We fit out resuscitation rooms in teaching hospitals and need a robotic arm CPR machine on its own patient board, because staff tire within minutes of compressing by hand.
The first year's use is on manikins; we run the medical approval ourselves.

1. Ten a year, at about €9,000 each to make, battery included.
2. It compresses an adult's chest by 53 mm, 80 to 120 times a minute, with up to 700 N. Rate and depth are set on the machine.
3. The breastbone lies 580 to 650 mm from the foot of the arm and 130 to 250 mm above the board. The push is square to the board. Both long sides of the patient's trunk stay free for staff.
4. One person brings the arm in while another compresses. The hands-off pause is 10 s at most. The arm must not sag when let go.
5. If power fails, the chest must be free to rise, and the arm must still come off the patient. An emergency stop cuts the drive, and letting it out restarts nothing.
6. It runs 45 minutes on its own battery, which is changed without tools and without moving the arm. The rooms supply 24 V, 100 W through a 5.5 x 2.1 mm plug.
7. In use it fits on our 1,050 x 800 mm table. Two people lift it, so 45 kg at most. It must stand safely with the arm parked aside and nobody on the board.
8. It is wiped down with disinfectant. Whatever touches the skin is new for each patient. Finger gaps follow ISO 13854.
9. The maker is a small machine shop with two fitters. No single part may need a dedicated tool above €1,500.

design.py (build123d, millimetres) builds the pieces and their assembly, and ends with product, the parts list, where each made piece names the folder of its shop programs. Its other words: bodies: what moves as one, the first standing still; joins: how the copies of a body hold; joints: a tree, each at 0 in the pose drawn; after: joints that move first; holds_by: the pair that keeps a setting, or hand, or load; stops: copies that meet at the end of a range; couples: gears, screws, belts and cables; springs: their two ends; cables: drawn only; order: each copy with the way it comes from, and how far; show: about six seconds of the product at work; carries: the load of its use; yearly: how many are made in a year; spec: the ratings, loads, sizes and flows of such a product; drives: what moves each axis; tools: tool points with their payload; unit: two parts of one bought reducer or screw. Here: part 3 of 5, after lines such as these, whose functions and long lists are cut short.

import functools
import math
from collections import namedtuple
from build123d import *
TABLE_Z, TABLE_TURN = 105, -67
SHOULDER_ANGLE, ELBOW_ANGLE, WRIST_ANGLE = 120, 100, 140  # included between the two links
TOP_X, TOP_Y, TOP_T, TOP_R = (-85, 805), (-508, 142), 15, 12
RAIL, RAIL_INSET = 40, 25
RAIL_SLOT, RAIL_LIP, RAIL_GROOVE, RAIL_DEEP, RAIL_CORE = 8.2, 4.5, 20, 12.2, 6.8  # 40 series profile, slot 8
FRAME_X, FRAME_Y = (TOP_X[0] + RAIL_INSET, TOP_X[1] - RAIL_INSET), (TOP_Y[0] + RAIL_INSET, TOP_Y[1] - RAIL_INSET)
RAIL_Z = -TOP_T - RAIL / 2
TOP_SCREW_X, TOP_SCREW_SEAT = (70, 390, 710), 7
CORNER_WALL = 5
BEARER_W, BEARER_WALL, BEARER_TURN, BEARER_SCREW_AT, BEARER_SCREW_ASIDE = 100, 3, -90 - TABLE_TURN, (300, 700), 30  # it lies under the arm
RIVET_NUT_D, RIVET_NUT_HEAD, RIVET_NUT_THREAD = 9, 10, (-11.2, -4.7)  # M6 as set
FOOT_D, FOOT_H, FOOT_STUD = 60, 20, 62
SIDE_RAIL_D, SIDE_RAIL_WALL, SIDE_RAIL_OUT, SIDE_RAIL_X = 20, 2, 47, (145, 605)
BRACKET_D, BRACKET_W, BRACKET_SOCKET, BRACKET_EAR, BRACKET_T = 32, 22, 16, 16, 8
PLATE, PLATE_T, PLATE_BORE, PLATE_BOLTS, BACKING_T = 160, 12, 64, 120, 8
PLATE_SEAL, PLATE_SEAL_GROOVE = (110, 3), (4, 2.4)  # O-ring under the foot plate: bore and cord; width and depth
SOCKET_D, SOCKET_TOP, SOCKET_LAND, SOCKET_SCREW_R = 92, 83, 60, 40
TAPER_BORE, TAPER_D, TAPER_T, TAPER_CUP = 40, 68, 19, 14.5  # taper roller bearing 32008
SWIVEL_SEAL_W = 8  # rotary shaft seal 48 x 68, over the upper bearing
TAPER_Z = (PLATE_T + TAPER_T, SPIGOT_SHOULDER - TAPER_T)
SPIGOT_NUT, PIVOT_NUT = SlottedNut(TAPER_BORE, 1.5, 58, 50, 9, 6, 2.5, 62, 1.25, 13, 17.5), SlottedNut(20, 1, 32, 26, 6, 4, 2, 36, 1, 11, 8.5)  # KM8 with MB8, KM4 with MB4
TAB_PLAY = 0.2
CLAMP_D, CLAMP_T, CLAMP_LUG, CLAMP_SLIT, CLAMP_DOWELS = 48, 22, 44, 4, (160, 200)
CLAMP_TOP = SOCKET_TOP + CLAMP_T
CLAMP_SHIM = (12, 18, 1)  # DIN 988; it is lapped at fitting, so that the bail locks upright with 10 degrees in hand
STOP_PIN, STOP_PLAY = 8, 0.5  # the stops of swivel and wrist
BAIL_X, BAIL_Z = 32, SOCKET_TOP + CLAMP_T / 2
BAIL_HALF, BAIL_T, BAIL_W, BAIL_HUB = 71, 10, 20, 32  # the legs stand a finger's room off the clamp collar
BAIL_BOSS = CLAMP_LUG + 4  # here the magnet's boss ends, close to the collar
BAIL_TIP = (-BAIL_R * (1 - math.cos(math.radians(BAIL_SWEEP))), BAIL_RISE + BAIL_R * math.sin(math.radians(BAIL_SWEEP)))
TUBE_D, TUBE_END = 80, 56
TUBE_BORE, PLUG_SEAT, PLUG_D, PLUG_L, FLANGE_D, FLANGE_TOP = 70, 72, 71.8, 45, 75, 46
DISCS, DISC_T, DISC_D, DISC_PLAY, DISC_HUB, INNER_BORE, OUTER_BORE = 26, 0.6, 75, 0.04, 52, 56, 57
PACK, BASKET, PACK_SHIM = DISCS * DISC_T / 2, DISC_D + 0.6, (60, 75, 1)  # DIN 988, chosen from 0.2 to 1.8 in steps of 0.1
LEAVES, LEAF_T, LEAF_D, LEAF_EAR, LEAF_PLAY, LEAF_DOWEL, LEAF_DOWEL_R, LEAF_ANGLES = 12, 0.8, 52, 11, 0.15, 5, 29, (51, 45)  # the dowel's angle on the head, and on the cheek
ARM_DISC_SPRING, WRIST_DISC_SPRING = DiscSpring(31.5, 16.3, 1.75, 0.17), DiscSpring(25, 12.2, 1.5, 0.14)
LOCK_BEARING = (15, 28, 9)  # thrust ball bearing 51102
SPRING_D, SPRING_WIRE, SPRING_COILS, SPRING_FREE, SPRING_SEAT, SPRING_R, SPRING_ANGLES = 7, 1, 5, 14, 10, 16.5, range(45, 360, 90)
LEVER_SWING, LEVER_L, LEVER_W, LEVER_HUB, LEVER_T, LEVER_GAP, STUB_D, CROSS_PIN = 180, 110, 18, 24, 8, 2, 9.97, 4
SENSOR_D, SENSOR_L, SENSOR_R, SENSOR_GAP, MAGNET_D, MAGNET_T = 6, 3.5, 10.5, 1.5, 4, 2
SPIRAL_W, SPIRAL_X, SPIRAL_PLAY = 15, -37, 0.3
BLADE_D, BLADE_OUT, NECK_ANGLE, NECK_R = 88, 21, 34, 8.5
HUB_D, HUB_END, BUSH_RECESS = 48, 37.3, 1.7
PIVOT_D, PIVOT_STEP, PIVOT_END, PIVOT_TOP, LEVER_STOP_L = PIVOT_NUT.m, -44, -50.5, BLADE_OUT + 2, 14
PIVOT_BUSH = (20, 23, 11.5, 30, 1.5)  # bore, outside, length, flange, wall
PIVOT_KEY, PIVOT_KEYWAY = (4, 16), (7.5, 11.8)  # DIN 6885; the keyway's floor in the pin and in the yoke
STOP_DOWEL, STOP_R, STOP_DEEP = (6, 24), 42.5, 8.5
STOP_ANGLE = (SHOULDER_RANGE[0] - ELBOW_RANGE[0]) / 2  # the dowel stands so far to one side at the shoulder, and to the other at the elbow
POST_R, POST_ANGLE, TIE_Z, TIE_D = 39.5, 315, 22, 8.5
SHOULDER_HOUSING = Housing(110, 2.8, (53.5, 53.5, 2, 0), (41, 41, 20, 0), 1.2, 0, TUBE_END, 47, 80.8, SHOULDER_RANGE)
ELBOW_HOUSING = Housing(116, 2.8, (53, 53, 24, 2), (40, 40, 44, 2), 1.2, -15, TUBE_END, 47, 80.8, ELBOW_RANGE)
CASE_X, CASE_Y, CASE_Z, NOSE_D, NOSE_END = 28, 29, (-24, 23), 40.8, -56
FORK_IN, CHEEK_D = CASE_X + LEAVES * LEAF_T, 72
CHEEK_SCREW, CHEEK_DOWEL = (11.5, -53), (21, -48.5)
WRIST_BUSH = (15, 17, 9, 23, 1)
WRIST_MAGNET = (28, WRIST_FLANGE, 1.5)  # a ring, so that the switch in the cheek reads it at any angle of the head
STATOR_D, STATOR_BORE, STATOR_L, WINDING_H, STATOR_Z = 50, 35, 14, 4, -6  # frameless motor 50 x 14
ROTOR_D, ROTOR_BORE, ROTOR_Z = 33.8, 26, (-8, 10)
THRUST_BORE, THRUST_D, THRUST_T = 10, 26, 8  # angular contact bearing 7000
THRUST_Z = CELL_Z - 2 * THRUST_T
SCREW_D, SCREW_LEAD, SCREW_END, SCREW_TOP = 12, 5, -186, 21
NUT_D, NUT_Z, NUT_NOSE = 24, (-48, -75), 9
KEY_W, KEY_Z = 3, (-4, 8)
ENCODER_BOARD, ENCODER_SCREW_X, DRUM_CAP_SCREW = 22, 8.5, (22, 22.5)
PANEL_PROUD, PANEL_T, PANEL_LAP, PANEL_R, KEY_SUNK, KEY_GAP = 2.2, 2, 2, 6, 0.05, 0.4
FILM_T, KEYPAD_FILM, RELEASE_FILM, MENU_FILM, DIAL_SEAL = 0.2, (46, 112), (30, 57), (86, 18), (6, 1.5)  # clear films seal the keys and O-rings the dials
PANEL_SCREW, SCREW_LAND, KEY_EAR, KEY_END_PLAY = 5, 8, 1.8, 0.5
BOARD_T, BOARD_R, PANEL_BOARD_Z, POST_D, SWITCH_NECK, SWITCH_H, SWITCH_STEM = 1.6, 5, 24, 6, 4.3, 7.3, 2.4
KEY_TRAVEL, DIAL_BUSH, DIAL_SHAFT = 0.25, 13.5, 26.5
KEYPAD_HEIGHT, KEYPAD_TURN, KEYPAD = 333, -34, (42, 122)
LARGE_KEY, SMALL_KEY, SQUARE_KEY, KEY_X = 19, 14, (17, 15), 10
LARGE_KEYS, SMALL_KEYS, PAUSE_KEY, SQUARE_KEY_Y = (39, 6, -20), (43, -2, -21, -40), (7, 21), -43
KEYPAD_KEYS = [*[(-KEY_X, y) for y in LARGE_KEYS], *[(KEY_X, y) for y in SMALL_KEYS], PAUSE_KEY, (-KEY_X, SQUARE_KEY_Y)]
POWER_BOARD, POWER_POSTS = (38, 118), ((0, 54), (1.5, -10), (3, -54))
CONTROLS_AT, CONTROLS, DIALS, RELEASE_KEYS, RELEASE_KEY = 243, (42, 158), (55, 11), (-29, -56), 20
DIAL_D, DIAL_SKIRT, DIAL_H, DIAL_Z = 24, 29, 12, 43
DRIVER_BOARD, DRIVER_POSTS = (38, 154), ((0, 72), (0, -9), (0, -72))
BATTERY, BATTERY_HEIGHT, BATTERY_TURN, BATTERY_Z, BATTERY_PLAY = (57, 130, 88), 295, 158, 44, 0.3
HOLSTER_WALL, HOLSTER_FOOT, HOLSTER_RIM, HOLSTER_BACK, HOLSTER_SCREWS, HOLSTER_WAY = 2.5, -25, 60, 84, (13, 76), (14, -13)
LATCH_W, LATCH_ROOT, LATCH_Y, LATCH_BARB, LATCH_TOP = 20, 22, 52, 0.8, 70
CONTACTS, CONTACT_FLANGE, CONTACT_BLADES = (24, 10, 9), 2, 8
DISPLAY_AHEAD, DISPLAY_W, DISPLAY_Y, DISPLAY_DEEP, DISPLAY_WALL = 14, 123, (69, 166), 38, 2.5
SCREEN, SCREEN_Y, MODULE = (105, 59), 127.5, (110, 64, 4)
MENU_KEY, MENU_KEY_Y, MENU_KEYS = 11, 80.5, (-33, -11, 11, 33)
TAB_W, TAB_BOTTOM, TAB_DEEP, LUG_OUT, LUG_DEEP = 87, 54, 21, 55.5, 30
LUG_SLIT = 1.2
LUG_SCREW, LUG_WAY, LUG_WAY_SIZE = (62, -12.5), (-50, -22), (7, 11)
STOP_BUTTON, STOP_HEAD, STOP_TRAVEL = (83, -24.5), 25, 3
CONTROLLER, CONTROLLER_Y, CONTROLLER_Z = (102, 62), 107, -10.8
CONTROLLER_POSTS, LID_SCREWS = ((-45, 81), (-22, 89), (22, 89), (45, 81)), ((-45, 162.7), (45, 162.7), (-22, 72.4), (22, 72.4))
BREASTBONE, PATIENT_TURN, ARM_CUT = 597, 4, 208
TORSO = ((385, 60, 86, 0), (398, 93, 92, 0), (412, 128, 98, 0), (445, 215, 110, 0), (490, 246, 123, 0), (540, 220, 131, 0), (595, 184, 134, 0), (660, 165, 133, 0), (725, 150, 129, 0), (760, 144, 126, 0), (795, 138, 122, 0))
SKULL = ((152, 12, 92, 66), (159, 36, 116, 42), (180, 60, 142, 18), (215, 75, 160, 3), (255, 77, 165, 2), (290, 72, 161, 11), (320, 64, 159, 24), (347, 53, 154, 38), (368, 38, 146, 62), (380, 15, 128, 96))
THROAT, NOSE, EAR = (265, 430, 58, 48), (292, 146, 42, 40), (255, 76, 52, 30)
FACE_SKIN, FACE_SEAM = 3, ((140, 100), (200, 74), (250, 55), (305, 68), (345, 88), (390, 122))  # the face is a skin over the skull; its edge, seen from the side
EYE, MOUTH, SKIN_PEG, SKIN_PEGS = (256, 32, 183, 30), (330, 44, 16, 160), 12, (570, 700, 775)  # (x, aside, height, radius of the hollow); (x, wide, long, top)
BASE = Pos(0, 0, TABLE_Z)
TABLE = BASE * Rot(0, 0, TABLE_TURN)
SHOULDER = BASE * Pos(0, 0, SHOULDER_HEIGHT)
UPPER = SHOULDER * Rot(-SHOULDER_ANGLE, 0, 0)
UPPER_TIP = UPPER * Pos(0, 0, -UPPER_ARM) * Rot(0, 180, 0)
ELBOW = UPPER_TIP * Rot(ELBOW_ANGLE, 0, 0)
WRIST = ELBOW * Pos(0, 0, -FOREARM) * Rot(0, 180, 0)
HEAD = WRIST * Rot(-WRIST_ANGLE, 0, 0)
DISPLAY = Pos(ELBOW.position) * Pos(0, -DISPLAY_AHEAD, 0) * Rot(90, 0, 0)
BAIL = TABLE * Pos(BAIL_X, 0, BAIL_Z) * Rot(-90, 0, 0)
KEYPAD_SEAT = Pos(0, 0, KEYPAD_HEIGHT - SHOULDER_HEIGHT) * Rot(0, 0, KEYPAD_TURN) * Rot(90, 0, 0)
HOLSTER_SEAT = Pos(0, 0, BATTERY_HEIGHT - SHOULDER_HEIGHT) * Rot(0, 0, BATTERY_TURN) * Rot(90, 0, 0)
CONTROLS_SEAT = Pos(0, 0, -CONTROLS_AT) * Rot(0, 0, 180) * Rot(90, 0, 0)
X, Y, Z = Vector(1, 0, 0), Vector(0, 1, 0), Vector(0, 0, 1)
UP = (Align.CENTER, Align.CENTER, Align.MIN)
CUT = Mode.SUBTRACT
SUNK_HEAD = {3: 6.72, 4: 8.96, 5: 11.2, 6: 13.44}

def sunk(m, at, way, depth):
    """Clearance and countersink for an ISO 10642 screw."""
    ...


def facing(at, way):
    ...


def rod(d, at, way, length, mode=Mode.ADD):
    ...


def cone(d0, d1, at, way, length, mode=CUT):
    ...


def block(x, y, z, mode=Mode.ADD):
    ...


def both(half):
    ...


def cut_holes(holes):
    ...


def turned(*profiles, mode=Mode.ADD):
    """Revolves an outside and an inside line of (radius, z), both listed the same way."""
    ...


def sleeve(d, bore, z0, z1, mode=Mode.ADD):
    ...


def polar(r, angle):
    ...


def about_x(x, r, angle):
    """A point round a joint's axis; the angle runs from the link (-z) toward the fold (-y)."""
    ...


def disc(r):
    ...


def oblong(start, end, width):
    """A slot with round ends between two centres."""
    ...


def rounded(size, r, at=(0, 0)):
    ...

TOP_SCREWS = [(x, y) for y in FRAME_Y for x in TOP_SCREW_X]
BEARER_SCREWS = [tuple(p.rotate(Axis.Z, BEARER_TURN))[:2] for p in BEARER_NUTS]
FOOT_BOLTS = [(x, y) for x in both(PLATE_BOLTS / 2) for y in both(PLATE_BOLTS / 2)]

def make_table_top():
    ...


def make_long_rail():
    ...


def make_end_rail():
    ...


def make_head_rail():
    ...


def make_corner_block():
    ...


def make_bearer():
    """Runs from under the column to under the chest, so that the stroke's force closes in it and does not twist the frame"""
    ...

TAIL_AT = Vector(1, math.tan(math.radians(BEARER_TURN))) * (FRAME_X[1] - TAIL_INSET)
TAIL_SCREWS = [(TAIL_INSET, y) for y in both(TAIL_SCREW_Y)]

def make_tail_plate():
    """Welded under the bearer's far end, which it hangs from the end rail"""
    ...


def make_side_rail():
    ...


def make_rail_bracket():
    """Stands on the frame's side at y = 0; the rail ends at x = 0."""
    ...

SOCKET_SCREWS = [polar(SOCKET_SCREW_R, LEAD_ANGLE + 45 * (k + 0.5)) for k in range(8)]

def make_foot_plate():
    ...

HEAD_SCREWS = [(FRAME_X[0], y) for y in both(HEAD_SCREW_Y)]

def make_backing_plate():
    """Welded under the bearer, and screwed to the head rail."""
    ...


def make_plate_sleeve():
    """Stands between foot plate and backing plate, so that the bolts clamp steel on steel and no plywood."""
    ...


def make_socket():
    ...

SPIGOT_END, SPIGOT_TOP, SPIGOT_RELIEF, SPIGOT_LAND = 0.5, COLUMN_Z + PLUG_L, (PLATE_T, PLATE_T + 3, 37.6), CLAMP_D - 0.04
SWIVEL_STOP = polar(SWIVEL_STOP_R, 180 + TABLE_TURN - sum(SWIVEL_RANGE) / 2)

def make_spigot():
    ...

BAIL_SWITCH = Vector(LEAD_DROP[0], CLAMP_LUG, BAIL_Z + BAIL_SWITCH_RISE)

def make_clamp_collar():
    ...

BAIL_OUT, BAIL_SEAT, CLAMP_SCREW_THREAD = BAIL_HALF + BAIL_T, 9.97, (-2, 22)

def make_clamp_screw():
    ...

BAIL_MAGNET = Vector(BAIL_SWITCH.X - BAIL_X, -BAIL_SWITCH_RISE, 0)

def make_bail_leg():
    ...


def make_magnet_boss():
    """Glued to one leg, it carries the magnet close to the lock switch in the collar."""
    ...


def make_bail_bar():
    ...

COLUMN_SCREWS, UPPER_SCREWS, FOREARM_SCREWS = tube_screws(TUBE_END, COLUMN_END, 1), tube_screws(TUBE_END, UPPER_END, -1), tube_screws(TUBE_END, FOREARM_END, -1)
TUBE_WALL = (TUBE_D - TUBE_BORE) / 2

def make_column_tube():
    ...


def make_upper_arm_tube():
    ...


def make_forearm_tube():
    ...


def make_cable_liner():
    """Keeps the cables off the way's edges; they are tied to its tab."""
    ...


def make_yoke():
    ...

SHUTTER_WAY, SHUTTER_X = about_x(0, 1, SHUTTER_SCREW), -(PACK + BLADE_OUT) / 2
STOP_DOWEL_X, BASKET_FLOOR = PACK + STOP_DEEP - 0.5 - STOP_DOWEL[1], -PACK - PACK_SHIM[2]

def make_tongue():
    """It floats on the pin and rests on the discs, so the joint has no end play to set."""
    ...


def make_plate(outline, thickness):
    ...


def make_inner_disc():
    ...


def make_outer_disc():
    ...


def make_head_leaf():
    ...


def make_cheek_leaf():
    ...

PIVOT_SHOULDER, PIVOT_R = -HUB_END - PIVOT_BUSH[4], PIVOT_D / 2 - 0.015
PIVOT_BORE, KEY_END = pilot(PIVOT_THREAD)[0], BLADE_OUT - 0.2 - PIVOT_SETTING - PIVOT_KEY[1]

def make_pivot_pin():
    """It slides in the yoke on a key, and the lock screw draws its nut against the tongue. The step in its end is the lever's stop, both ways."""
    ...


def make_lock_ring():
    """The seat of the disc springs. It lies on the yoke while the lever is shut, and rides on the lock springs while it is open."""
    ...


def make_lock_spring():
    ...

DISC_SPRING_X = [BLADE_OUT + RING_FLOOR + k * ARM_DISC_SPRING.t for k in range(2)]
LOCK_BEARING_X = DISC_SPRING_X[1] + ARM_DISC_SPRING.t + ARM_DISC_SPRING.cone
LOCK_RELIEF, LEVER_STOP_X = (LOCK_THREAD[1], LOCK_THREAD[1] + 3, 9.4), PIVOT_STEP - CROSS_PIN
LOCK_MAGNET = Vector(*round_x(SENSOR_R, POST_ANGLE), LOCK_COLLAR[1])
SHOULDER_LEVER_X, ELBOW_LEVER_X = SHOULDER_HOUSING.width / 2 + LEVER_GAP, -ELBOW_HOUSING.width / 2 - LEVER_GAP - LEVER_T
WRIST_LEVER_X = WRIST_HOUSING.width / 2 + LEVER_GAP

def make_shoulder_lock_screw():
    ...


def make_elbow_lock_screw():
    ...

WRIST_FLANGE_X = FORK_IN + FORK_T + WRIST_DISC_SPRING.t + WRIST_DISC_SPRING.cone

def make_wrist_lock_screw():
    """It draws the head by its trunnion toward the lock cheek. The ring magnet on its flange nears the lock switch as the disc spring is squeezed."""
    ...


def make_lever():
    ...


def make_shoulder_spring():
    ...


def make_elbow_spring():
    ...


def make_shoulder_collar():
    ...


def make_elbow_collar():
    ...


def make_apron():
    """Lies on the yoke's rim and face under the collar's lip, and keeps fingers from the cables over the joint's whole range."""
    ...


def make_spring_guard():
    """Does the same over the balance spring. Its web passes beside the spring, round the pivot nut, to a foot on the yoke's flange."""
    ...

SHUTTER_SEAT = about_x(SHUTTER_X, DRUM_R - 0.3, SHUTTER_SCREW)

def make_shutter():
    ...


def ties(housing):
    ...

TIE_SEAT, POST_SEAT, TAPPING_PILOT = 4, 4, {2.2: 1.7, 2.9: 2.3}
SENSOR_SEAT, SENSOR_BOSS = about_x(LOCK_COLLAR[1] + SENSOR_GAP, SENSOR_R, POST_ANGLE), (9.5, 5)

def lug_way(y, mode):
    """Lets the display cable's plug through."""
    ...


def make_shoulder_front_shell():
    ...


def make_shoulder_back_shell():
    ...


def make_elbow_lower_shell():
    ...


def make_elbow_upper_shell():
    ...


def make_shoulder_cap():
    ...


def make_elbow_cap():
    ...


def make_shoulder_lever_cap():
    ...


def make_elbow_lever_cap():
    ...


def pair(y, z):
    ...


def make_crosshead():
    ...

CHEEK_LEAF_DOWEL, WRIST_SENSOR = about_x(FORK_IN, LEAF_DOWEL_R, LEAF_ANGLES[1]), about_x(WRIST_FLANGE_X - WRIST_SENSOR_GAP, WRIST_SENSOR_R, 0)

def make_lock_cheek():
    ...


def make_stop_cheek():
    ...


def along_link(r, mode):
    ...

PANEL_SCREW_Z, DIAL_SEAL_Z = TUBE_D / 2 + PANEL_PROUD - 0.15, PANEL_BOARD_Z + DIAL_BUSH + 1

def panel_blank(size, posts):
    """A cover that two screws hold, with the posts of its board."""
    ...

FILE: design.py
def make_keypad_panel():
    with BuildPart() as panel:
        panel_blank(KEYPAD, POWER_POSTS)
        for place, d in zip(KEYPAD_KEYS, [LARGE_KEY] * len(LARGE_KEYS) + [SMALL_KEY] * len(SMALL_KEYS) + [LARGE_KEY]):
            rod(d + 2 * KEY_GAP, (*place, 0), Z, TUBE_D, CUT)
        extrude(rounded([s + 2 * KEY_GAP for s in SQUARE_KEY], 2, KEYPAD_KEYS[-1]), TUBE_D, mode=CUT)
    return panel.part


def make_control_panel():
    with BuildPart() as panel:
        panel_blank(CONTROLS, DRIVER_POSTS)
        for y in DIALS:
            rod(DIAL_SKIRT, (0, y, 37), Z, DIAL_Z - 37 - 0.4)
            rod(DIAL_SEAL[0] + 0.6, (0, y, 0), Z, TUBE_D, CUT)
            rod(DIAL_SEAL[0] + 1.6 * DIAL_SEAL[1], (0, y, 0), Z, DIAL_SEAL_Z + 1, CUT)
        for y in RELEASE_KEYS:
            rod(RELEASE_KEY + 2 * KEY_GAP, (0, y, 0), Z, TUBE_D, CUT)
    return panel.part


def stem_socket():
    """Grips the square head of a tactile switch, whose board is at z = 0."""
    rod(6, (0, 0, SWITCH_NECK + 0.3), Z, 5)
    block(both(SWITCH_STEM / 2 - 0.02), both(SWITCH_STEM / 2 - 0.02), (0, SWITCH_H), CUT)


def make_key(outline, aside):
    """A cap whose top follows the link's round, for a switch so far aside of the panel's middle. Two ears keep it behind the panel."""
    link_axis = (-aside, -TUBE_D, -PANEL_BOARD_Z)
    with BuildPart() as key:
        block(both(2.5), both(outline.bounding_box().max.Y + KEY_EAR), (SWITCH_H + 1, TUBE_D / 2))
        rod(TUBE_D - 2 * (PANEL_T + KEY_END_PLAY), link_axis, Y, 2 * TUBE_D, Mode.INTERSECT)
        extrude(Plane.XY.offset(SWITCH_H + 1) * outline, TUBE_D / 2)
        rod(TUBE_D + 2 * (PANEL_PROUD - KEY_SUNK), link_axis, Y, 2 * TUBE_D, Mode.INTERSECT)
        stem_socket()
    return key.part


def make_large_key():
    return make_key(disc(LARGE_KEY / 2), -KEY_X)


def make_small_key():
    return make_key(disc(SMALL_KEY / 2), KEY_X)


def make_pause_key():
    return make_key(disc(LARGE_KEY / 2), PAUSE_KEY[0])


def make_power_key():
    return make_key(rounded(SQUARE_KEY, 1.7), -KEY_X)


def make_release_key():
    return make_key(disc(RELEASE_KEY / 2), 0)


def make_menu_key():
    with BuildPart() as key:
        rod(MENU_KEY, (0, 0, SWITCH_H), Z, -KEY_SUNK - CONTROLLER_Z - SWITCH_H)
        fillet(key.edges().group_by(Axis.Z)[-1], 0.6)
        rod(MENU_KEY + 2 * KEY_EAR, (0, 0, -CONTROLLER_Z - DISPLAY_WALL - KEY_END_PLAY), -Z, 1.5)  # flange behind the case's wall
        stem_socket()
    return key.part


FILM_R = TUBE_D / 2 + PANEL_PROUD


def make_film(size):
    """Lies on a panel's round; its glue stops short of the keys."""
    wrap = math.degrees(size[0] / FILM_R)
    with BuildPart() as film:
        with BuildSketch(Plane.YZ.rotated((0, -wrap / 2, 0))):
            with Locations((0, FILM_R + FILM_T / 2)):
                Rectangle(size[1], FILM_T)
        revolve(axis=Axis.Y, revolution_arc=wrap)
    return film.part


def make_keypad_film():
    return make_film(KEYPAD_FILM)


def make_release_film():
    return make_film(RELEASE_FILM)


def make_menu_film():
    return make_plate(rounded(MENU_FILM, 3), FILM_T)


BATTERY_FRONT, CONTACTS_Z = BATTERY_Z + BATTERY[2], BATTERY_Z + BATTERY[2] / 2
HOLSTER_SCREW_Z = BATTERY_Z - BATTERY_PLAY - 0.2


def upright(size, r, y0, y1, mode=Mode.ADD):
    """A rounded prism along y, about the pack's middle."""
    extrude(Plane.XZ.offset(-y0) * rounded(size, r, (0, CONTACTS_Z)), y1 - y0, dir=Y, mode=mode)


def make_battery_holster():
    """The pack drops onto its contacts and a latch falls in; a thumb on the latch frees it"""
    room = [side + 2 * BATTERY_PLAY for side in BATTERY[::2]]
    outside, wall = [side + 2 * HOLSTER_WALL for side in room], BATTERY_FRONT + BATTERY_PLAY
    with BuildPart() as holster:
        upright(outside, 6, HOLSTER_FOOT, HOLSTER_RIM)
        block(both(room[0] / 2 - 4), (HOLSTER_FOOT, HOLSTER_BACK), (TUBE_D / 4, BATTERY_Z - BATTERY_PLAY))
        along_link(TUBE_D / 2, CUT)
        rod(HOLSTER_WAY[0] - 0.3, (0, HOLSTER_WAY[1], TUBE_BORE / 2 - 1), Z, TUBE_WALL + 3)  # lines the cable's hole in the tube
        upright(room, 4, 0, HOLSTER_RIM, CUT)
        upright(room, 4, HOLSTER_FOOT + HOLSTER_WALL, -CONTACT_FLANGE - HOLSTER_WALL, CUT)
        upright([side + 0.2 for side in CONTACTS[:2]], 1, HOLSTER_FOOT + HOLSTER_WALL, 0, CUT)
        upright([side + 6.4 for side in CONTACTS[:2]], 1, -CONTACT_FLANGE, 0, CUT)
        rod(HOLSTER_WAY[0] - 2.3, (0, HOLSTER_WAY[1], 0), Z, CONTACTS_Z, CUT)
        for side in both(1):
            block((side * LATCH_W / 2, side * (LATCH_W / 2 + 1.5)), (LATCH_ROOT, HOLSTER_RIM), (BATTERY_FRONT, wall + HOLSTER_WALL), CUT)
        with BuildSketch(Plane.YZ):
            Polygon((LATCH_Y, wall + HOLSTER_WALL), (LATCH_Y, BATTERY_FRONT - LATCH_BARB), (LATCH_Y + 2, BATTERY_FRONT - LATCH_BARB), (LATCH_Y + 6, wall), (HOLSTER_RIM, wall),
                    (LATCH_TOP, wall + 6), (LATCH_TOP, wall + 6 + HOLSTER_WALL), (HOLSTER_RIM, wall + HOLSTER_WALL), align=None)
        extrude(amount=LATCH_W / 2, both=True)
        rod(10, (0, HOLSTER_SCREWS[0], BATTERY_FRONT), Z, 5, CUT)  # lets the driver in
        cut_holes([sunk(4, (0, y, HOLSTER_SCREW_Z), -Z, 4) for y in HOLSTER_SCREWS])
    return holster.part


def make_board(size, holes):
    with BuildPart() as board:
        extrude(rounded(size, BOARD_R), BOARD_T)
        for place in holes:
            rod(2.7, (*place, 0), Z, BOARD_T, CUT)
    return board.part


def make_power_board():
    return make_board(POWER_BOARD, POWER_POSTS)


def make_driver_board():
    with BuildPart() as board:
        add(make_board(DRIVER_BOARD, DRIVER_POSTS))
        for y in DIALS:
            for lug in both(5.6):
                extrude(rounded((2.8, 1.5), 0.7, (0, y + lug)), BOARD_T, mode=CUT)
    return board.part


CONTROLLER_HOLES = [(x, y - CONTROLLER_Y) for x, y in CONTROLLER_POSTS]


def make_controller_board():
    return make_board(CONTROLLER, CONTROLLER_HOLES)


# ---------------------------------------------------------------- display
def display_outline(inset=0):
    return rounded((DISPLAY_W - 2 * inset, DISPLAY_Y[1] - DISPLAY_Y[0] - 2 * inset), 4 - inset, (0, sum(DISPLAY_Y) / 2))


LID_Z = DISPLAY_WALL - DISPLAY_DEEP


def make_display_case():
    with BuildPart() as case:
        extrude(display_outline(), LID_Z)
        block(both(TAB_W / 2), (TAB_BOTTOM, DISPLAY_Y[0]), (-TAB_DEEP, 0))
        chamfer(case.faces().sort_by(Axis.Z)[-1].outer_wire().edges(), 0.8)
        rod(9, (0.2 - TAB_W / 2 - LUG_SLIT, *LUG_SCREW), X, TAB_W + 2 * LUG_SLIT - 0.4)
        extrude(Plane.XY.offset(-DISPLAY_WALL) * display_outline(DISPLAY_WALL), LID_Z, mode=CUT)
        block(both(TAB_W / 2 - 11), (TAB_BOTTOM, DISPLAY_Y[0]), (DISPLAY_WALL - TAB_DEEP, -DISPLAY_WALL), CUT)
        extrude(rounded(SCREEN, 1, (0, SCREEN_Y)), -DISPLAY_WALL, mode=CUT)
        for x in MENU_KEYS:
            rod(MENU_KEY + 2 * KEY_GAP, (x, MENU_KEY_Y, 0), -Z, DISPLAY_WALL, CUT)
        for place in CONTROLLER_POSTS:
            rod(POST_D, (*place, CONTROLLER_Z), Z, -CONTROLLER_Z - 1)
            rod(TAPPING_PILOT[2.2], (*place, CONTROLLER_Z), Z, 7, CUT)
        for place in LID_SCREWS:
            rod(5.6, (*place, LID_Z), Z, 12)
            rod(TAPPING_PILOT[2.2], (*place, LID_Z), Z, 9, CUT)
        for way in (X, -X):
            rod(TAPPING_PILOT[2.9], Vector(0, *LUG_SCREW) + way * (TAB_W / 2 + LUG_SLIT), -way, 11 + LUG_SLIT, CUT)
        lug_way(DISPLAY_Y[0], CUT)
        with BuildSketch(Plane.XZ.offset(-DISPLAY_Y[0])):  # the vents and the buzzer look down, out of the wet
            with Locations((0, (LID_Z - TAB_DEEP) / 2)):
                with GridLocations(6, 1, 5, 1):
                    SlotOverall(10, 2, rotation=90)
        extrude(amount=-DISPLAY_WALL, mode=CUT)
        rod(16.2, (DISPLAY_W / 2, *STOP_BUTTON), -X, DISPLAY_WALL, CUT)
    return case.part


def make_display_lid():
    with BuildPart() as lid:
        extrude(Plane.XY.offset(LID_Z) * display_outline(), -DISPLAY_WALL)
        chamfer(lid.edges().group_by(Axis.Z)[0], 0.8)
        for place in LID_SCREWS:
            rod(2.5, (*place, LID_Z), -Z, DISPLAY_WALL, CUT)
    return lid.part


# ---------------------------------------------------------------- bought parts
def hex_socket(af, top, deep):
    with BuildSketch(Plane.XY.offset(top)) as socket:
        RegularPolygon(af / 2, 6, major_radius=False)
    extrude(socket.sketch, -deep, mode=CUT)


def shank(d, length, top=0):
    return [(0.39 * d, -length), (d / 2, 0.11 * d - length), (d / 2, top)]


def make_cap_screw(m, length):
    head, key = {3: (5.5, 2.5), 6: (10, 5), 8: (13, 6), 10: (16, 8)}[m]
    with BuildPart() as screw:
        turned(shank(m, length) + [(head / 2, 0), (head / 2, 0.9 * m), (0.45 * head, m)])
        hex_socket(key, m, 0.55 * m)
    return screw.part


def make_sunk_screw(m, length):
    with BuildPart() as screw:
        turned(shank(m, length, (m - SUNK_HEAD[m]) / 2) + [(SUNK_HEAD[m] / 2, 0)])
        hex_socket({3: 2, 4: 2.5, 5: 3, 6: 4}[m], 0, 0.42 * m)
    return screw.part


def make_button_screw(m, length):
    with BuildPart() as screw:
        turned(shank(m, length) + [(0.875 * m, 0), (0.875 * m, 0.1 * m), (0.7 * m, 0.35 * m), (0.42 * m, 0.55 * m)])
        hex_socket(4, 0.55 * m, 0.35 * m)
    return screw.part


def make_tapping_screw(d, length):
    with BuildPart() as screw:
        turned([(0.1 * d, -length), (d / 2, 0.8 * d - length), (d / 2, 0), (0.95 * d, 0), (0.95 * d, 0.48 * d), (0.62 * d, 0.83 * d)])
        for size in ((d, 0.2 * d), (0.2 * d, d)):
            block(both(size[0] / 2), both(size[1] / 2), (0.4 * d, d), CUT)
    return screw.part


def make_nut(m, af, high):
    with BuildPart() as nut:
        with BuildSketch():
            RegularPolygon(af / 2, 6, major_radius=False)
            Circle(m / 2, mode=CUT)
        extrude(amount=high)
    return nut.part


def make_lock_nut():
    """M8 x 1, with its nylon insert."""
    with BuildPart() as nut:
        add(make_nut(8, 13, 6.8))
        turned([(6.1, 6.8), (5.2, 9.2)], [(4, 6.8), (4, 9.2)])
    return nut.part


def make_slotted_nut(size):
    """Stands on its tab washer."""
    shoulder = size.t + (size.d - size.face) / 2 * math.tan(math.radians(30))
    with BuildPart() as nut:
        turned([(size.face / 2, size.t), (size.d / 2, shoulder), (size.d / 2, size.t + size.high)], [(size.m / 2, size.t), (size.m / 2, size.t + size.high)])
        with PolarLocations(size.d / 2, 4):
            Box(2 * size.deep, size.slot, 3 * size.high, mode=CUT)
    return nut.part


def make_tab_washer(size):
    """The inner tab lies in the shaft's keyway, and one outer tab is bent into a slot of the nut."""
    rise, wide, floor = (size.washer - size.face) / 2 * math.tan(math.radians(25)), size.slot - TAB_PLAY, size.d / 2 - size.deep + 0.05
    with BuildPart() as washer:
        turned([(size.face / 2, 0), (size.washer / 2, rise), (size.washer / 2, rise + size.t)], [(size.m / 2, 0), (size.m / 2, size.t), (size.face / 2, size.t)])
        with BuildSketch() as star:
            Circle(size.face / 2 + 0.2)
            with PolarLocations(size.face / 2, size.tabs - 1, 180 + 360 / size.tabs, 360 - 360 / size.tabs):
                Rectangle(size.face / 2, wide)
        extrude(star.sketch, size.high, mode=Mode.INTERSECT)
        block((size.key_r, size.m / 2 + 1), both(wide / 2), (0, size.t))
        block((-floor - size.t, 1 - size.face / 2), both(wide / 2), (0, size.t))
        block((-floor - size.t, -floor), both(wide / 2), (0, size.t + size.high / 2))
    return washer.part


def make_swivel_seal():
    """Its air side lies on z = 0, and both lips are drawn as they sit on the spigot; the garter spring is left off"""
    r, rim, w = SPIGOT_LAND / 2, TAPER_D / 2, SWIVEL_SEAL_W
    with BuildPart() as seal:
        turned([(rim - 0.4, 0), (rim, 0.8), (rim, w - 0.8), (rim - 0.7, w), (rim - 2.6, w), (rim - 2.6, 2.2), (r + 2.4, 2.2), (r + 2.4, w - 0.4)],
               [(r + 2, 0), (r, 0.3), (r, 0.8), (r + 1.6, 2.2), (r, 0.72 * w), (r + 1.8, w - 0.4)])
    return seal.part


def make_dowel(d, length):
    with BuildPart() as pin:
        turned([(0.42 * d, 0), (d / 2, 0.08 * d), (d / 2, length - 0.08 * d), (0.42 * d, length)])
    return pin.part


def make_annulus(bore, d, length):
    with BuildPart() as ring:
        sleeve(d, bore, 0, length)
    return ring.part


def make_flanged_bush(bore, d, length, flange, wall):
    with BuildPart() as bush:
        sleeve(d, bore, wall - length, 0)
        sleeve(flange, bore, 0, wall)
    return bush.part


def make_disc_spring(spring):
    """Drawn as the shut lever holds it."""
    with BuildPart() as washer:
        turned([(spring.d / 2, 0), (spring.d / 2, spring.t)], [(spring.bore / 2, spring.cone), (spring.bore / 2, spring.cone + spring.t)])
    return washer.part


def make_wave_spring(bore, d, t, high):
    """Three waves, at the working height."""
    wave = (high - t) / 2
    rim = lambda r: Edge.make_spline([(*polar(r, a), wave + polar(wave, 3 * a)[0]) for a in range(0, 360, 10)], periodic=True)
    with BuildPart() as spring:
        extrude(Face.make_surface_from_curves(rim(bore / 2), rim(d / 2)), t, dir=Z)
    return spring.part


def make_lock_bearing_washer(on_shaft):
    """A washer of the thrust bearing; the shaft's one carries the balls."""
    bore, d, high = LOCK_BEARING
    with BuildPart() as washer:
        if on_shaft:
            sleeve(d - 0.2, bore, high - 3.2, high)
        else:
            sleeve(d, bore + 1, 0, 3.2)
        with Locations((0, 0, high / 2)):
            Torus((bore + d) / 4, 2.38 if on_shaft else 2.4, mode=Mode.ADD if on_shaft else CUT)
    return washer.part

def make_pivot_key():
    wide, long = PIVOT_KEY
    with BuildPart() as key:
        extrude(Plane.YZ.offset(PIVOT_KEYWAY[0]) * oblong((0, KEY_END + wide / 2), (0, KEY_END + long - wide / 2), wide), wide, dir=X)
    return key.part


def make_o_ring(bore, cord):
    with BuildPart() as ring:
        Torus((bore + cord) / 2, cord / 2)
    return ring.part


def make_slot_nut():
    with BuildPart() as nut:
        with BuildSketch(Plane.YZ):
            Polygon((-6.75, 0), (-6.75, -4), (-4, -6.4), (4, -6.4), (6.75, -4), (6.75, 0), (3.9, 0), (3.9, 1.2), (-3.9, 1.2), (-3.9, 0), align=None)
        extrude(amount=11, both=True)
        rod(6, (0, 0, -7), Z, 9, CUT)
    return nut.part


def make_rivet_nut():
    """The collar that folds out behind the wall is left off"""
    end, neck = RIVET_NUT_THREAD
    with BuildPart() as nut:
        turned([(RIVET_NUT_D / 2, end), (RIVET_NUT_D / 2, (RIVET_NUT_D - RIVET_NUT_HEAD) / 2), (RIVET_NUT_HEAD / 2, 0)], [(3, end), (3, neck), (3.6, neck), (3.6, 0)])
    return nut.part


def make_levelling_foot():
    with BuildPart() as foot:
        turned([(FOOT_D / 2 - 2, 0), (FOOT_D / 2, 2), (FOOT_D / 2, FOOT_H / 2), (FOOT_D / 2 - 6, FOOT_H - 4), (12, FOOT_H), (9, FOOT_H + 10), (5, FOOT_H + 10), (5, FOOT_STUD)])
    return foot.part


TAPER_RACE = (28.2, 31.8)


def make_taper_cup():
    with BuildPart() as cup:
        turned([(TAPER_D / 2 - 1, 0), (TAPER_D / 2, 1), (TAPER_D / 2, TAPER_CUP)], [(TAPER_RACE[0], 0), (TAPER_RACE[1], TAPER_CUP)])
    return cup.part


def make_taper_cone():
    with BuildPart() as inner:
        turned([(22.8, 0), (22.8, 2), (TAPER_RACE[0] + 0.45, 2), (TAPER_RACE[1] - 0.05, TAPER_CUP), (27, TAPER_CUP + 1.5), (27, TAPER_T)], [(TAPER_BORE / 2, 0), (TAPER_BORE / 2, TAPER_T)])
    return inner.part


def make_thrust_ring(outer):
    """A ring of the screw's bearings; the inner one carries the balls."""
    race = (THRUST_BORE + THRUST_D) / 4
    with BuildPart() as ring:
        if outer:
            sleeve(THRUST_D, 2 * race + 3, 0, THRUST_T)
            with Locations((0, 0, THRUST_T / 2)):
                Torus(race, 2.42, mode=CUT)
        else:
            sleeve(2 * race - 3, THRUST_BORE, 0, THRUST_T)
            with Locations((0, 0, THRUST_T / 2)):
                Torus(race, 2.38)
    return ring.part


def make_stator():
    with BuildPart() as stator:
        sleeve(STATOR_D, STATOR_BORE, 0, STATOR_L)
        with PolarLocations(STATOR_BORE / 2, 18):
            Box(2.4, 1.2, STATOR_L, align=UP, mode=CUT)
        for z in (-WINDING_H, STATOR_L):
            sleeve(STATOR_D - 3.2, STATOR_BORE + 2.6, z, z + WINDING_H)
    return stator.part


def make_rotor():
    with BuildPart() as rotor:
        sleeve(ROTOR_D, ROTOR_BORE, *ROTOR_Z)
        with PolarLocations(ROTOR_D / 2, 20):
            Box(4, 0.5, 4 * STATOR_L, mode=CUT)
    return rotor.part


def make_ball_screw():
    journal = THRUST_BORE / 2 - 0.005
    with BuildPart() as screw:
        turned([(SCREW_D / 2 - 1, SCREW_END), (SCREW_D / 2, SCREW_END + 1), (SCREW_D / 2, THRUST_Z - 3), (7.3, THRUST_Z - 3), (7.3, THRUST_Z), (journal, THRUST_Z), (journal, ROTOR_Z[1] - 1), (4, ROTOR_Z[1] - 1), (4, SCREW_TOP)])
        block((journal - 1.8, SCREW_D), both(KEY_W / 2), KEY_Z, CUT)
    return screw.part


def make_ball_nut():
    with BuildPart() as nut:
        sleeve(NUT_D, SCREW_D, NUT_Z[1], NUT_Z[0])
        sleeve(20, SCREW_D, NUT_Z[1] - NUT_NOSE, NUT_Z[1])
    return nut.part


def make_key_bar():
    with BuildPart() as key:
        block((THRUST_BORE / 2 - 1.805, THRUST_BORE / 2 + 1.195), both(KEY_W / 2), KEY_Z)
    return key.part


def make_button(d, high):
    with BuildPart() as button:
        rod(d, (0, 0, 0), Z, high)
    return button.part


def make_encoder_board():
    with BuildPart() as board:
        extrude(rounded((ENCODER_BOARD, ENCODER_BOARD), 2), BOARD_T)
        block(both(2.5), both(2.2), (-1, 0))
        for x in both(ENCODER_SCREW_X):
            rod(2.5, (x, 0, 0), Z, BOARD_T, CUT)
    return board.part


def make_tact_switch():
    with BuildPart() as switch:
        block(both(3), both(3), (0, 3.5))
        turned([(2.35, 1.5), (2.35, 2.5), (1.8, 2.5), (1.8, 3.5)], mode=CUT)
    return switch.part


def make_switch_stem():
    with BuildPart() as stem:
        turned([(2.3, 1.5 + KEY_TRAVEL), (2.3, 2.5), (1.75, 2.5), (1.75, SWITCH_NECK)])
        block(both(SWITCH_STEM / 2), both(SWITCH_STEM / 2), (SWITCH_NECK, SWITCH_H))
    return stem.part


def make_dial_switch():
    with BuildPart() as switch:
        block(both(6), both(6.6), (0, 6.5))
        rod(7, (0, 0, 0), Z, DIAL_BUSH)
        turned([(4.55, 1.95), (4.55, 4.05), (3.03, 4.05), (3.03, DIAL_BUSH)], mode=CUT)
    return switch.part


def make_dial_shaft():
    with BuildPart() as shaft:
        turned([(4.5, 2), (4.5, 4), (3, 4), (3, DIAL_SHAFT)])
        block((1.5, 4), both(4), (DIAL_SHAFT - 10, DIAL_SHAFT), CUT)
    return shaft.part


def make_dial():
    with BuildPart() as dial:
        turned([(DIAL_SKIRT / 2, 0), (DIAL_SKIRT / 2, 1.5), (DIAL_D / 2, 3), (DIAL_D / 2 - 1, DIAL_H - 1), (DIAL_D / 2 - 2, DIAL_H)])
        with Locations((0, 0, 3)):
            with PolarLocations(DIAL_D / 2 + 1, 12):
                Cylinder(2.2, DIAL_H, align=UP, mode=CUT)
        with BuildSketch():
            Circle(3)
            with Locations((1.5, 0)):
                Rectangle(3, 6, align=(Align.MIN, Align.CENTER), mode=CUT)
        extrude(amount=PANEL_BOARD_Z + DIAL_SHAFT - DIAL_Z, mode=CUT)
    return dial.part


def make_screen():
    with BuildPart() as module:
        extrude(rounded(MODULE[:2], 1), -MODULE[2])
        extrude(rounded([s - 0.6 for s in SCREEN], 1), DISPLAY_WALL - 0.4)
    return module.part


def make_stop_switch():
    with BuildPart() as switch:
        turned([(7.8, -28), (7.8, -10), (8, -10), (8, 0), (10, 0), (10, 4)])
        turned([(6.55, -4 - STOP_TRAVEL), (6.55, -2), (5.55, -2), (5.55, 4)], mode=CUT)
    return switch.part


def make_stop_button():
    with BuildPart() as button:
        turned([(6.5, -4), (6.5, -2), (5.5, -2), (5.5, 4.5 + STOP_TRAVEL), (STOP_HEAD / 2, 5 + STOP_TRAVEL), (STOP_HEAD / 2, 13), (STOP_HEAD / 2 - 3, 15.5)])
    return button.part


def make_jack():
    with BuildPart() as jack:
        turned([(3.25, -13), (3.25, -8), (4, -8), (4, 0), (5, 0), (5, 2)])
        sleeve(5.7, 2, -7, 2, CUT)
    return jack.part


def make_battery():
    with BuildPart() as pack:
        upright(BATTERY[::2], 4, 0, BATTERY[1])
        upright([side - 3.4 for side in CONTACTS[:2]], 1, 0, CONTACT_BLADES + 0.5, CUT)
        block(both(LATCH_W / 2 + 2), (LATCH_Y - 0.3, LATCH_Y + 7), (BATTERY_FRONT - 1.5, BATTERY_FRONT), CUT)
    return pack.part


def make_battery_contacts():
    with BuildPart() as contacts:
        upright(CONTACTS[:2], 1, -CONTACTS[2], 0)
        upright([side + 6 for side in CONTACTS[:2]], 1, -CONTACT_FLANGE, 0)
        upright([side - 4 for side in CONTACTS[:2]], 1, 0, CONTACT_BLADES)
    return contacts.part


def torso_half(x):
    (x0, half0, *_), (x1, half1, *_) = next(rows for rows in zip(TORSO, TORSO[1:]) if rows[1][0] > x)
    return half0 + (half1 - half0) * (x - x0) / (x1 - x0)


def skull(inset=0):
    with BuildPart() as head:
        for x, half, top, bottom in SKULL:
            with BuildSketch(Plane.YZ.offset(x)):
                with Locations((0, (top + bottom) / 2)):
                    Ellipse(half - inset, (top - bottom) / 2 - inset)
        loft()
    return head.part


def face_skin():
    with BuildPart() as face:
        with BuildSketch(Plane.XZ):
            with BuildLine():
                Spline(*FACE_SEAM)
                Polyline(FACE_SEAM[-1], *[(FACE_SEAM[k][0], ARM_CUT) for k in (-1, 0)], FACE_SEAM[0])
            make_face()
        extrude(amount=ARM_CUT, both=True)
        add(skull(), mode=Mode.INTERSECT)
    return face.part


def make_manikin():
    with BuildPart() as manikin:
        for x, half, top, bottom in TORSO:
            with BuildSketch(Plane.YZ.offset(x)):
                with BuildLine():
                    Spline((half, bottom), (0.97 * half, 0.48 * top), (0.64 * half, 0.88 * top), (0, top), (-0.64 * half, 0.88 * top), (-0.97 * half, 0.48 * top), (-half, bottom))
                    Line((-half, bottom), (half, bottom))
                make_face()
        loft()
        block((0, 2 * BREASTBONE), both(ARM_CUT), both(BREASTBONE), Mode.INTERSECT)
        rod(2 * THROAT[3], (THROAT[0], 0, THROAT[2]), X, THROAT[1] - THROAT[0])
        add(skull(FACE_SKIN))
        add(face_skin())
        with Locations(*[(EYE[0], y, EYE[2]) for y in both(EYE[1])]):
            Sphere(EYE[3], mode=CUT)
        lips = oblong(*[(MOUTH[0], y) for y in both((MOUTH[1] - MOUTH[2]) / 2)], MOUTH[2])
        extrude(Plane.XY.offset(MOUTH[3]) * lips, MOUTH[1] / 2, dir=-Z)
        extrude(Plane.XY.offset(MOUTH[3]) * offset(lips, -5, mode=Mode.PRIVATE), MOUTH[2] / 2, dir=-Z, mode=CUT)
        cone(NOSE[2], 12, (NOSE[0], 0, NOSE[1]), (0.3, 0, 1), NOSE[3], Mode.ADD)
        with BuildSketch(Plane.XZ):
            with Locations(EAR[:2]):
                Ellipse(EAR[2] / 2, EAR[3] / 2)
        extrude(amount=SKULL[4][1] + 6, both=True)
        for side in both(1):
            rod(EAR[3] / 2, (EAR[0], side * (SKULL[4][1] + 6), EAR[1]), Y * -side, 5, CUT)
            for x in SKIN_PEGS:  # they hold the chest's skin
                rod(SKIN_PEG, (x, 0, SKIN_PEG), Y * side, torso_half(x) + FACE_SKIN)
    return manikin.part


# ---------------------------------------------------------------- places
def driven(at, way):
    """Where a screw stands that bears at a point and goes in along a way."""
    return facing(at, -way)


def on_axis(x, angle=0):
    """Where a piece stands whose z is a joint's axis; the angle turns it as in about_x."""
    return Plane.YZ.offset(x).location * Rot(0, 0, -angle)


YOKES, TONGUES = (SHOULDER, ELBOW), (UPPER, UPPER_TIP)
KEYPAD_PLACE, HOLSTER_PLACE, CONTROLS_PLACE = SHOULDER * KEYPAD_SEAT, SHOULDER * HOLSTER_SEAT, ELBOW * CONTROLS_SEAT
UNDERSIDE, FRAME_MIDDLE = RAIL_Z - RAIL / 2, (sum(FRAME_X) / 2, sum(FRAME_Y) / 2)
CORNERS = [TABLE * Pos(FRAME_X[i], FRAME_Y[j], RAIL_Z) * Rot(0, 0, 90 * k) for k, (i, j) in enumerate(((0, 0), (1, 0), (1, 1), (0, 1)))]
BRACKETS = [TABLE * Pos(x, FRAME_Y[0] - RAIL / 2, RAIL_Z) * Rot(0, 180 * k, 0) for k, x in enumerate(SIDE_RAIL_X)]
BRACKET_SCREW = BRACKET_SOCKET - BRACKET_W - BRACKET_EAR / 2
TAPER_SEATS = [BASE * facing((0, 0, z), Z * way) for z, way in zip(TAPER_Z, both(1))]
BAIL_END = Vector(BAIL_TIP[0], -BAIL_TIP[1], 0)
SPRING_SEATS = [(yoke, about_x(BLADE_OUT - SPRING_SEAT, SPRING_R, a)) for yoke in YOKES for a in SPRING_ANGLES]
DISC_SEATS = [[yoke * on_axis(k * DISC_T - PACK, angle * (1 - first)) for yoke, angle in zip(YOKES, (SHOULDER_ANGLE, ELBOW_ANGLE)) for k in range(first, DISCS, 2)] for first in (0, 1)]
LEAF_SEATS = [[frame * on_axis(CASE_X + k * LEAF_T, angle) for k in range(first, LEAVES, 2)] for first, (frame, angle) in enumerate(zip((HEAD, WRIST), LEAF_ANGLES))]
LEVER_SEATS = [SHOULDER * on_axis(SHOULDER_LEVER_X), ELBOW * on_axis(ELBOW_LEVER_X, 180), HEAD * on_axis(WRIST_LEVER_X)]
SWITCH_SEATS = [*[KEYPAD_PLACE * Pos(*p, PANEL_BOARD_Z) for p in KEYPAD_KEYS], *[CONTROLS_PLACE * Pos(0, y, PANEL_BOARD_Z) for y in RELEASE_KEYS],
                *[DISPLAY * Pos(x, MENU_KEY_Y, CONTROLLER_Z) for x in MENU_KEYS]]
STOP_SEAT = DISPLAY * facing((DISPLAY_W / 2, *STOP_BUTTON), X)
SPIGOT_NUT_SEAT, PIVOT_NUT_SEATS = BASE * Pos(0, 0, PLATE_T) * Rot(180, 0, 0), [yoke * on_axis(PIVOT_SHOULDER) * Rot(180, 0, 0) for yoke in YOKES]
BACKING, TAIL = [TABLE * Pos(at) * Pos(0, 0, UNDERSIDE - BACKING_T) for at in (Vector(), TAIL_AT)]
UNDER_SCREWS = [plate * Pos(*p) * Rot(0, 180, 90) for plate, seats in ((BACKING, HEAD_SCREWS), (TAIL, TAIL_SCREWS)) for p in seats]

if __name__ == "__main__":
    long_rail, corner_block, plate_sleeve, rail_bracket, slot_nut, foot = make_long_rail(), make_corner_block(), make_plate_sleeve(), make_rail_bracket(), make_slot_nut(), make_levelling_foot()
    taper_cup, taper_cone, bail_leg, thrust_outer, thrust_inner = make_taper_cup(), make_taper_cone(), make_bail_leg(), make_thrust_ring(True), make_thrust_ring(False)
    yoke, tongue, pivot_pin, pivot_bush, pivot_key, liner = make_yoke(), make_tongue(), make_pivot_pin(), make_flanged_bush(*PIVOT_BUSH), make_pivot_key(), make_cable_liner()
    inner_disc, outer_disc, head_leaf, cheek_leaf, lever = make_inner_disc(), make_outer_disc(), make_head_leaf(), make_cheek_leaf(), make_lever()
    lock_ring, lock_spring, disc_spring, pack_shim = make_lock_ring(), make_lock_spring(), make_disc_spring(ARM_DISC_SPRING), make_annulus(*PACK_SHIM)
    pivot_nut, pivot_washer, apron, spring_guard = make_slotted_nut(PIVOT_NUT), make_tab_washer(PIVOT_NUT), make_apron(), make_spring_guard()
    housing_washer, shaft_washer, lock_switch, magnet = make_lock_bearing_washer(False), make_lock_bearing_washer(True), make_button(SENSOR_D, SENSOR_L), make_button(MAGNET_D, MAGNET_T)
    shutter, wrist_bush, rivet_nut, dial_seal = make_shutter(), make_flanged_bush(*WRIST_BUSH), make_rivet_nut(), make_o_ring(*DIAL_SEAL)
    large_key, small_key, release_key, menu_key = make_large_key(), make_small_key(), make_release_key(), make_menu_key()
    tact_switch, switch_stem, dial_switch, dial_shaft, dial = make_tact_switch(), make_switch_stem(), make_dial_switch(), make_dial_shaft(), make_dial()
    dowel, cap_screw, sunk_screw, tapping_screw, nut = [functools.cache(f) for f in (make_dowel, make_cap_screw, make_sunk_screw, make_tapping_screw, make_nut)]
    assembly = Compound(children=[
        TABLE * make_table_top(),  # Table top-1
        *[TABLE * Pos(FRAME_MIDDLE[0], y, RAIL_Z) * Rot(0, 90, 0) * long_rail for y in FRAME_Y],  # Long rail
        TABLE * Pos(FRAME_X[0], FRAME_MIDDLE[1], RAIL_Z) * Rot(-90, 0, 0) * make_head_rail(),  # Head rail-1
        TABLE * Pos(FRAME_X[1], FRAME_MIDDLE[1], RAIL_Z) * Rot(-90, 0, 0) * make_end_rail(),  # End rail-1
        *[place * corner_block for place in CORNERS],  # Corner block
        *[place * driven(way * (RAIL / 2 - CORNER_WALL), way) * cap_screw(8, 20) for place in CORNERS for way in (X, Y)],  # Frame screw
        *[place * Pos(0, 0, -TABLE_Z - RAIL_Z) * foot for place in CORNERS],  # Levelling foot
        *[place * facing((0, 0, -RAIL / 2), -Z) * nut(10, 16, 8.4) for place in CORNERS],  # Foot nut
        *[TABLE * Pos(*p, -TOP_T - RAIL_LIP) * slot_nut for p in TOP_SCREWS],  # Slot nut
        *[place * Pos(BRACKET_SCREW, RAIL_LIP, 0) * Rot(90, 0, 0) * slot_nut for place in BRACKETS],  # Slot nut
        *[place * Pos(0, 0, -BACKING_T - RAIL_LIP) * slot_nut for place in UNDER_SCREWS],  # Slot nut
        *[TABLE * Pos(*p, -TOP_SCREW_SEAT) * cap_screw(6, 18) for p in TOP_SCREWS],  # Slot screw
        *[place * driven((BRACKET_SCREW, -BRACKET_T, 0), Y) * cap_screw(6, 18) for place in BRACKETS],  # Slot screw
        *[place * cap_screw(6, 18) for place in UNDER_SCREWS],  # Slot screw
        *[place * rail_bracket for place in BRACKETS],  # Rail bracket
        BRACKETS[0] * facing((0, -SIDE_RAIL_OUT, 0), X) * make_side_rail(),  # Side rail-1
        TABLE * Pos(0, 0, RAIL_Z) * Rot(0, 0, BEARER_TURN) * make_bearer(),  # Bearer-1
        *[TABLE * Pos(*p, -TOP_T) * rivet_nut for p in BEARER_SCREWS],  # Rivet nut
        *[TABLE * Pos(*p, -TOP_SCREW_SEAT) * cap_screw(6, 20) for p in BEARER_SCREWS],  # Bearer screw
        BACKING * make_backing_plate(),  # Backing plate-1
        TAIL * make_tail_plate(),  # Tail plate-1
        *[TABLE * Pos(*p, UNDERSIDE) * plate_sleeve for p in FOOT_BOLTS],  # Plate sleeve
        TABLE * Pos(0, 0, -PLATE_SEAL_GROOVE[1] / 2) * make_o_ring(*PLATE_SEAL),  # Plate seal-1
        *[TABLE * Pos(*p, PLATE_T) * cap_screw(10, 90) for p in FOOT_BOLTS],  # Plate bolt
        *[TABLE * facing((*p, UNDERSIDE - BACKING_T), -Z) * nut(10, 16, 8.4) for p in FOOT_BOLTS],  # Plate nut
        TABLE * make_foot_plate(),  # Foot plate-1
        TABLE * make_socket(),  # Socket-1
        *[TABLE * driven((*p, 0), Z) * sunk_screw(6, 25) for p in SOCKET_SCREWS],  # Socket screw
        *[place * taper_cup for place in TAPER_SEATS],  # Taper cup
        *[place * taper_cone for place in TAPER_SEATS],  # Taper cone
        BASE * make_spigot(),  # Spigot-1
        BASE * facing((0, 0, SOCKET_TOP), -Z) * make_swivel_seal(),  # Swivel seal-1
        SPIGOT_NUT_SEAT * make_tab_washer(SPIGOT_NUT),  # Spigot tab washer-1
        SPIGOT_NUT_SEAT * make_slotted_nut(SPIGOT_NUT),  # Spigot nut-1
        BASE * Pos(*SWIVEL_STOP, CLAMP_TOP - 3.2) * dowel(STOP_PIN, 12),  # Swivel stop pin-1
        TABLE * make_clamp_collar(),  # Clamp collar-1
        *[TABLE * Pos(*polar(SOCKET_SCREW_R, a), SOCKET_TOP - 8) * dowel(6, 16) for a in CLAMP_DOWELS],  # Collar dowel
        BAIL * make_clamp_screw(),  # Clamp screw-1
        BAIL * facing((0, 0, -CLAMP_LUG), -Z) * make_annulus(*CLAMP_SHIM),  # Clamp shim-1
        *[BAIL * Pos(0, 0, z) * bail_leg for z in (-BAIL_OUT, BAIL_HALF)],  # Bail leg
        BAIL * Pos(0, 0, BAIL_BOSS) * make_magnet_boss(),  # Magnet boss-1
        *[BAIL * facing((-BAIL_HUB / 2, 0, z), X) * dowel(4, BAIL_HUB) for z in both(BAIL_HALF + BAIL_T / 2)],  # Bail pin
        TABLE * Pos(0, 0, BAIL_Z + BAIL_TIP[1]) * make_bail_bar(),  # Bail bar-1
        *[BAIL * facing(BAIL_END + way * BAIL_OUT, way) * make_button_screw(6, 20) for way in (-Z, Z)],  # Bail screw
        SHOULDER * make_column_tube(),  # Column tube-1
        UPPER * make_upper_arm_tube(),  # Upper arm tube-1
        ELBOW * make_forearm_tube(),  # Forearm tube-1
        *[place * driven(p, Y * -side) * sunk_screw(4, 10) for place, seats, side in ((SHOULDER, COLUMN_SCREWS, 1), (UPPER, UPPER_SCREWS, -1), (ELBOW, FOREARM_SCREWS, -1)) for p in seats],  # Tube screw
        *[place * yoke for place in YOKES],  # Yoke
        *[place * tongue for place in TONGUES],  # Tongue
        *[place * liner for place in (*YOKES, *TONGUES)],  # Cable liner
        *[place * on_axis(0) * pivot_pin for place in YOKES],  # Pivot pin
        *[place * on_axis(0) * pivot_key for place in YOKES],  # Pivot key
        *[place * pivot_washer for place in PIVOT_NUT_SEATS],  # Pivot tab washer
        *[place * pivot_nut for place in PIVOT_NUT_SEATS],  # Pivot nut
        *[place * on_axis(BASKET_FLOOR) * pack_shim for place in TONGUES],  # Pack shim
        *[place * facing((x, 0, 0), way) * pivot_bush for place in TONGUES for x, way in ((-PACK - BUSH_RECESS, X), (-HUB_END, -X))],  # Pivot bush
        *[place * outer_disc for place in DISC_SEATS[0]],  # Outer disc
        *[place * inner_disc for place in DISC_SEATS[1]],  # Inner disc
        *[place * facing(p, X) * lock_spring for place, p in SPRING_SEATS],  # Lock spring
        *[place * on_axis(BLADE_OUT) * lock_ring for place in YOKES],  # Lock ring
        *[place * on_axis(x) * disc_spring for place in YOKES for x in DISC_SPRING_X],  # Disc spring
        *[place * on_axis(LOCK_BEARING_X) * housing_washer for place in YOKES],  # Lock bearing housing washer
        *[place * on_axis(LOCK_BEARING_X) * shaft_washer for place in YOKES],  # Lock bearing shaft washer
        SHOULDER * on_axis(0) * make_shoulder_lock_screw(),  # Shoulder lock screw-1
        ELBOW * on_axis(0) * make_elbow_lock_screw(),  # Elbow lock screw-1
        HEAD * on_axis(0) * make_wrist_lock_screw(),  # Wrist lock screw-1
        HEAD * on_axis(WRIST_FLANGE_X) * make_annulus(*WRIST_MAGNET),  # Wrist lock magnet-1
        *[place * facing((LEVER_STOP_X, 0, STUB_D / 2 - 0.3), -Z) * dowel(CROSS_PIN, LEVER_STOP_L) for place in YOKES],  # Lever stop pin
        *[place * lever for place in LEVER_SEATS],  # Lever
        *[place * facing((0, -LEVER_HUB / 2, LEVER_T / 2), Y) * dowel(CROSS_PIN, LEVER_HUB) for place in LEVER_SEATS],  # Lever pin
        *[place * on_axis(0) * facing(LOCK_MAGNET, -Z) * magnet for place in YOKES],  # Lock magnet
        BAIL * Pos(BAIL_MAGNET + Z * BAIL_BOSS) * magnet,  # Lock magnet-3
        *[place * facing(SENSOR_SEAT, X) * lock_switch for place in YOKES],  # Lock switch
        WRIST * facing(WRIST_SENSOR, -X) * lock_switch,  # Lock switch-3
        TABLE * facing(BAIL_SWITCH, -Y) * lock_switch,  # Lock switch-4
        *[place * facing(about_x(STOP_DOWEL_X, STOP_R, a), X) * dowel(*STOP_DOWEL) for place, a in zip(TONGUES, both(STOP_ANGLE))],  # Stop dowel
        SHOULDER * on_axis(SPIRAL_X + SPIRAL_W / 2) * make_shoulder_spring(),  # Shoulder spring-1
        ELBOW * on_axis(SPIRAL_X + SPIRAL_W / 2) * make_elbow_spring(),  # Elbow spring-1
        *[place * apron for place in YOKES],  # Apron
        *[place * spring_guard for place in YOKES],  # Spring guard
        UPPER * make_shoulder_collar(),  # Shoulder collar-1
        UPPER_TIP * make_elbow_collar(),  # Elbow collar-1
        *[place * shutter for place in TONGUES],  # Shutter
        *[place * driven(SHUTTER_SEAT, -SHUTTER_WAY) * sunk_screw(4, 12) for place in TONGUES],  # Shutter screw
        SHOULDER * make_shoulder_front_shell(),  # Shoulder front shell-1
        SHOULDER * make_shoulder_back_shell(),  # Shoulder back shell-1
        ELBOW * make_elbow_lower_shell(),  # Elbow lower shell-1
        ELBOW * make_elbow_upper_shell(),  # Elbow upper shell-1
        *[place * driven((x, side * TIE_SEAT, z), Y * -side) * tapping_screw(2.9, 13) for place, housing, side in ((SHOULDER, SHOULDER_HOUSING, 1), (ELBOW, ELBOW_HOUSING, -1)) for x, z in ties(housing)],  # Shell screw
        *[place * driven(about_x(BLADE_OUT + POST_SEAT, POST_R, POST_ANGLE), -X) * cap_screw(3, 10) for place in YOKES],  # Post screw
        SHOULDER * Rot(0, 0, 180) * make_shoulder_cap(),  # Shoulder cap-1
        SHOULDER * make_shoulder_lever_cap(),  # Shoulder lever cap-1
        ELBOW * Rot(ELBOW_HOUSING.tilt, 0, 0) * make_elbow_cap(),  # Elbow cap-1
        ELBOW * Rot(ELBOW_HOUSING.tilt, 0, 0) * Rot(0, 0, 180) * make_elbow_lever_cap(),  # Elbow lever cap-1
        WRIST * make_crosshead(),  # Crosshead-1
        WRIST * make_lock_cheek(),  # Lock cheek-1
        WRIST * make_stop_cheek(),  # Stop cheek-1
        *[WRIST * facing(Vector(0, *p) + way * (FORK_IN - 8), way) * dowel(5, 14) for way in (X, -X) for p in pair(*CHEEK_DOWEL)],  # Cheek dowel
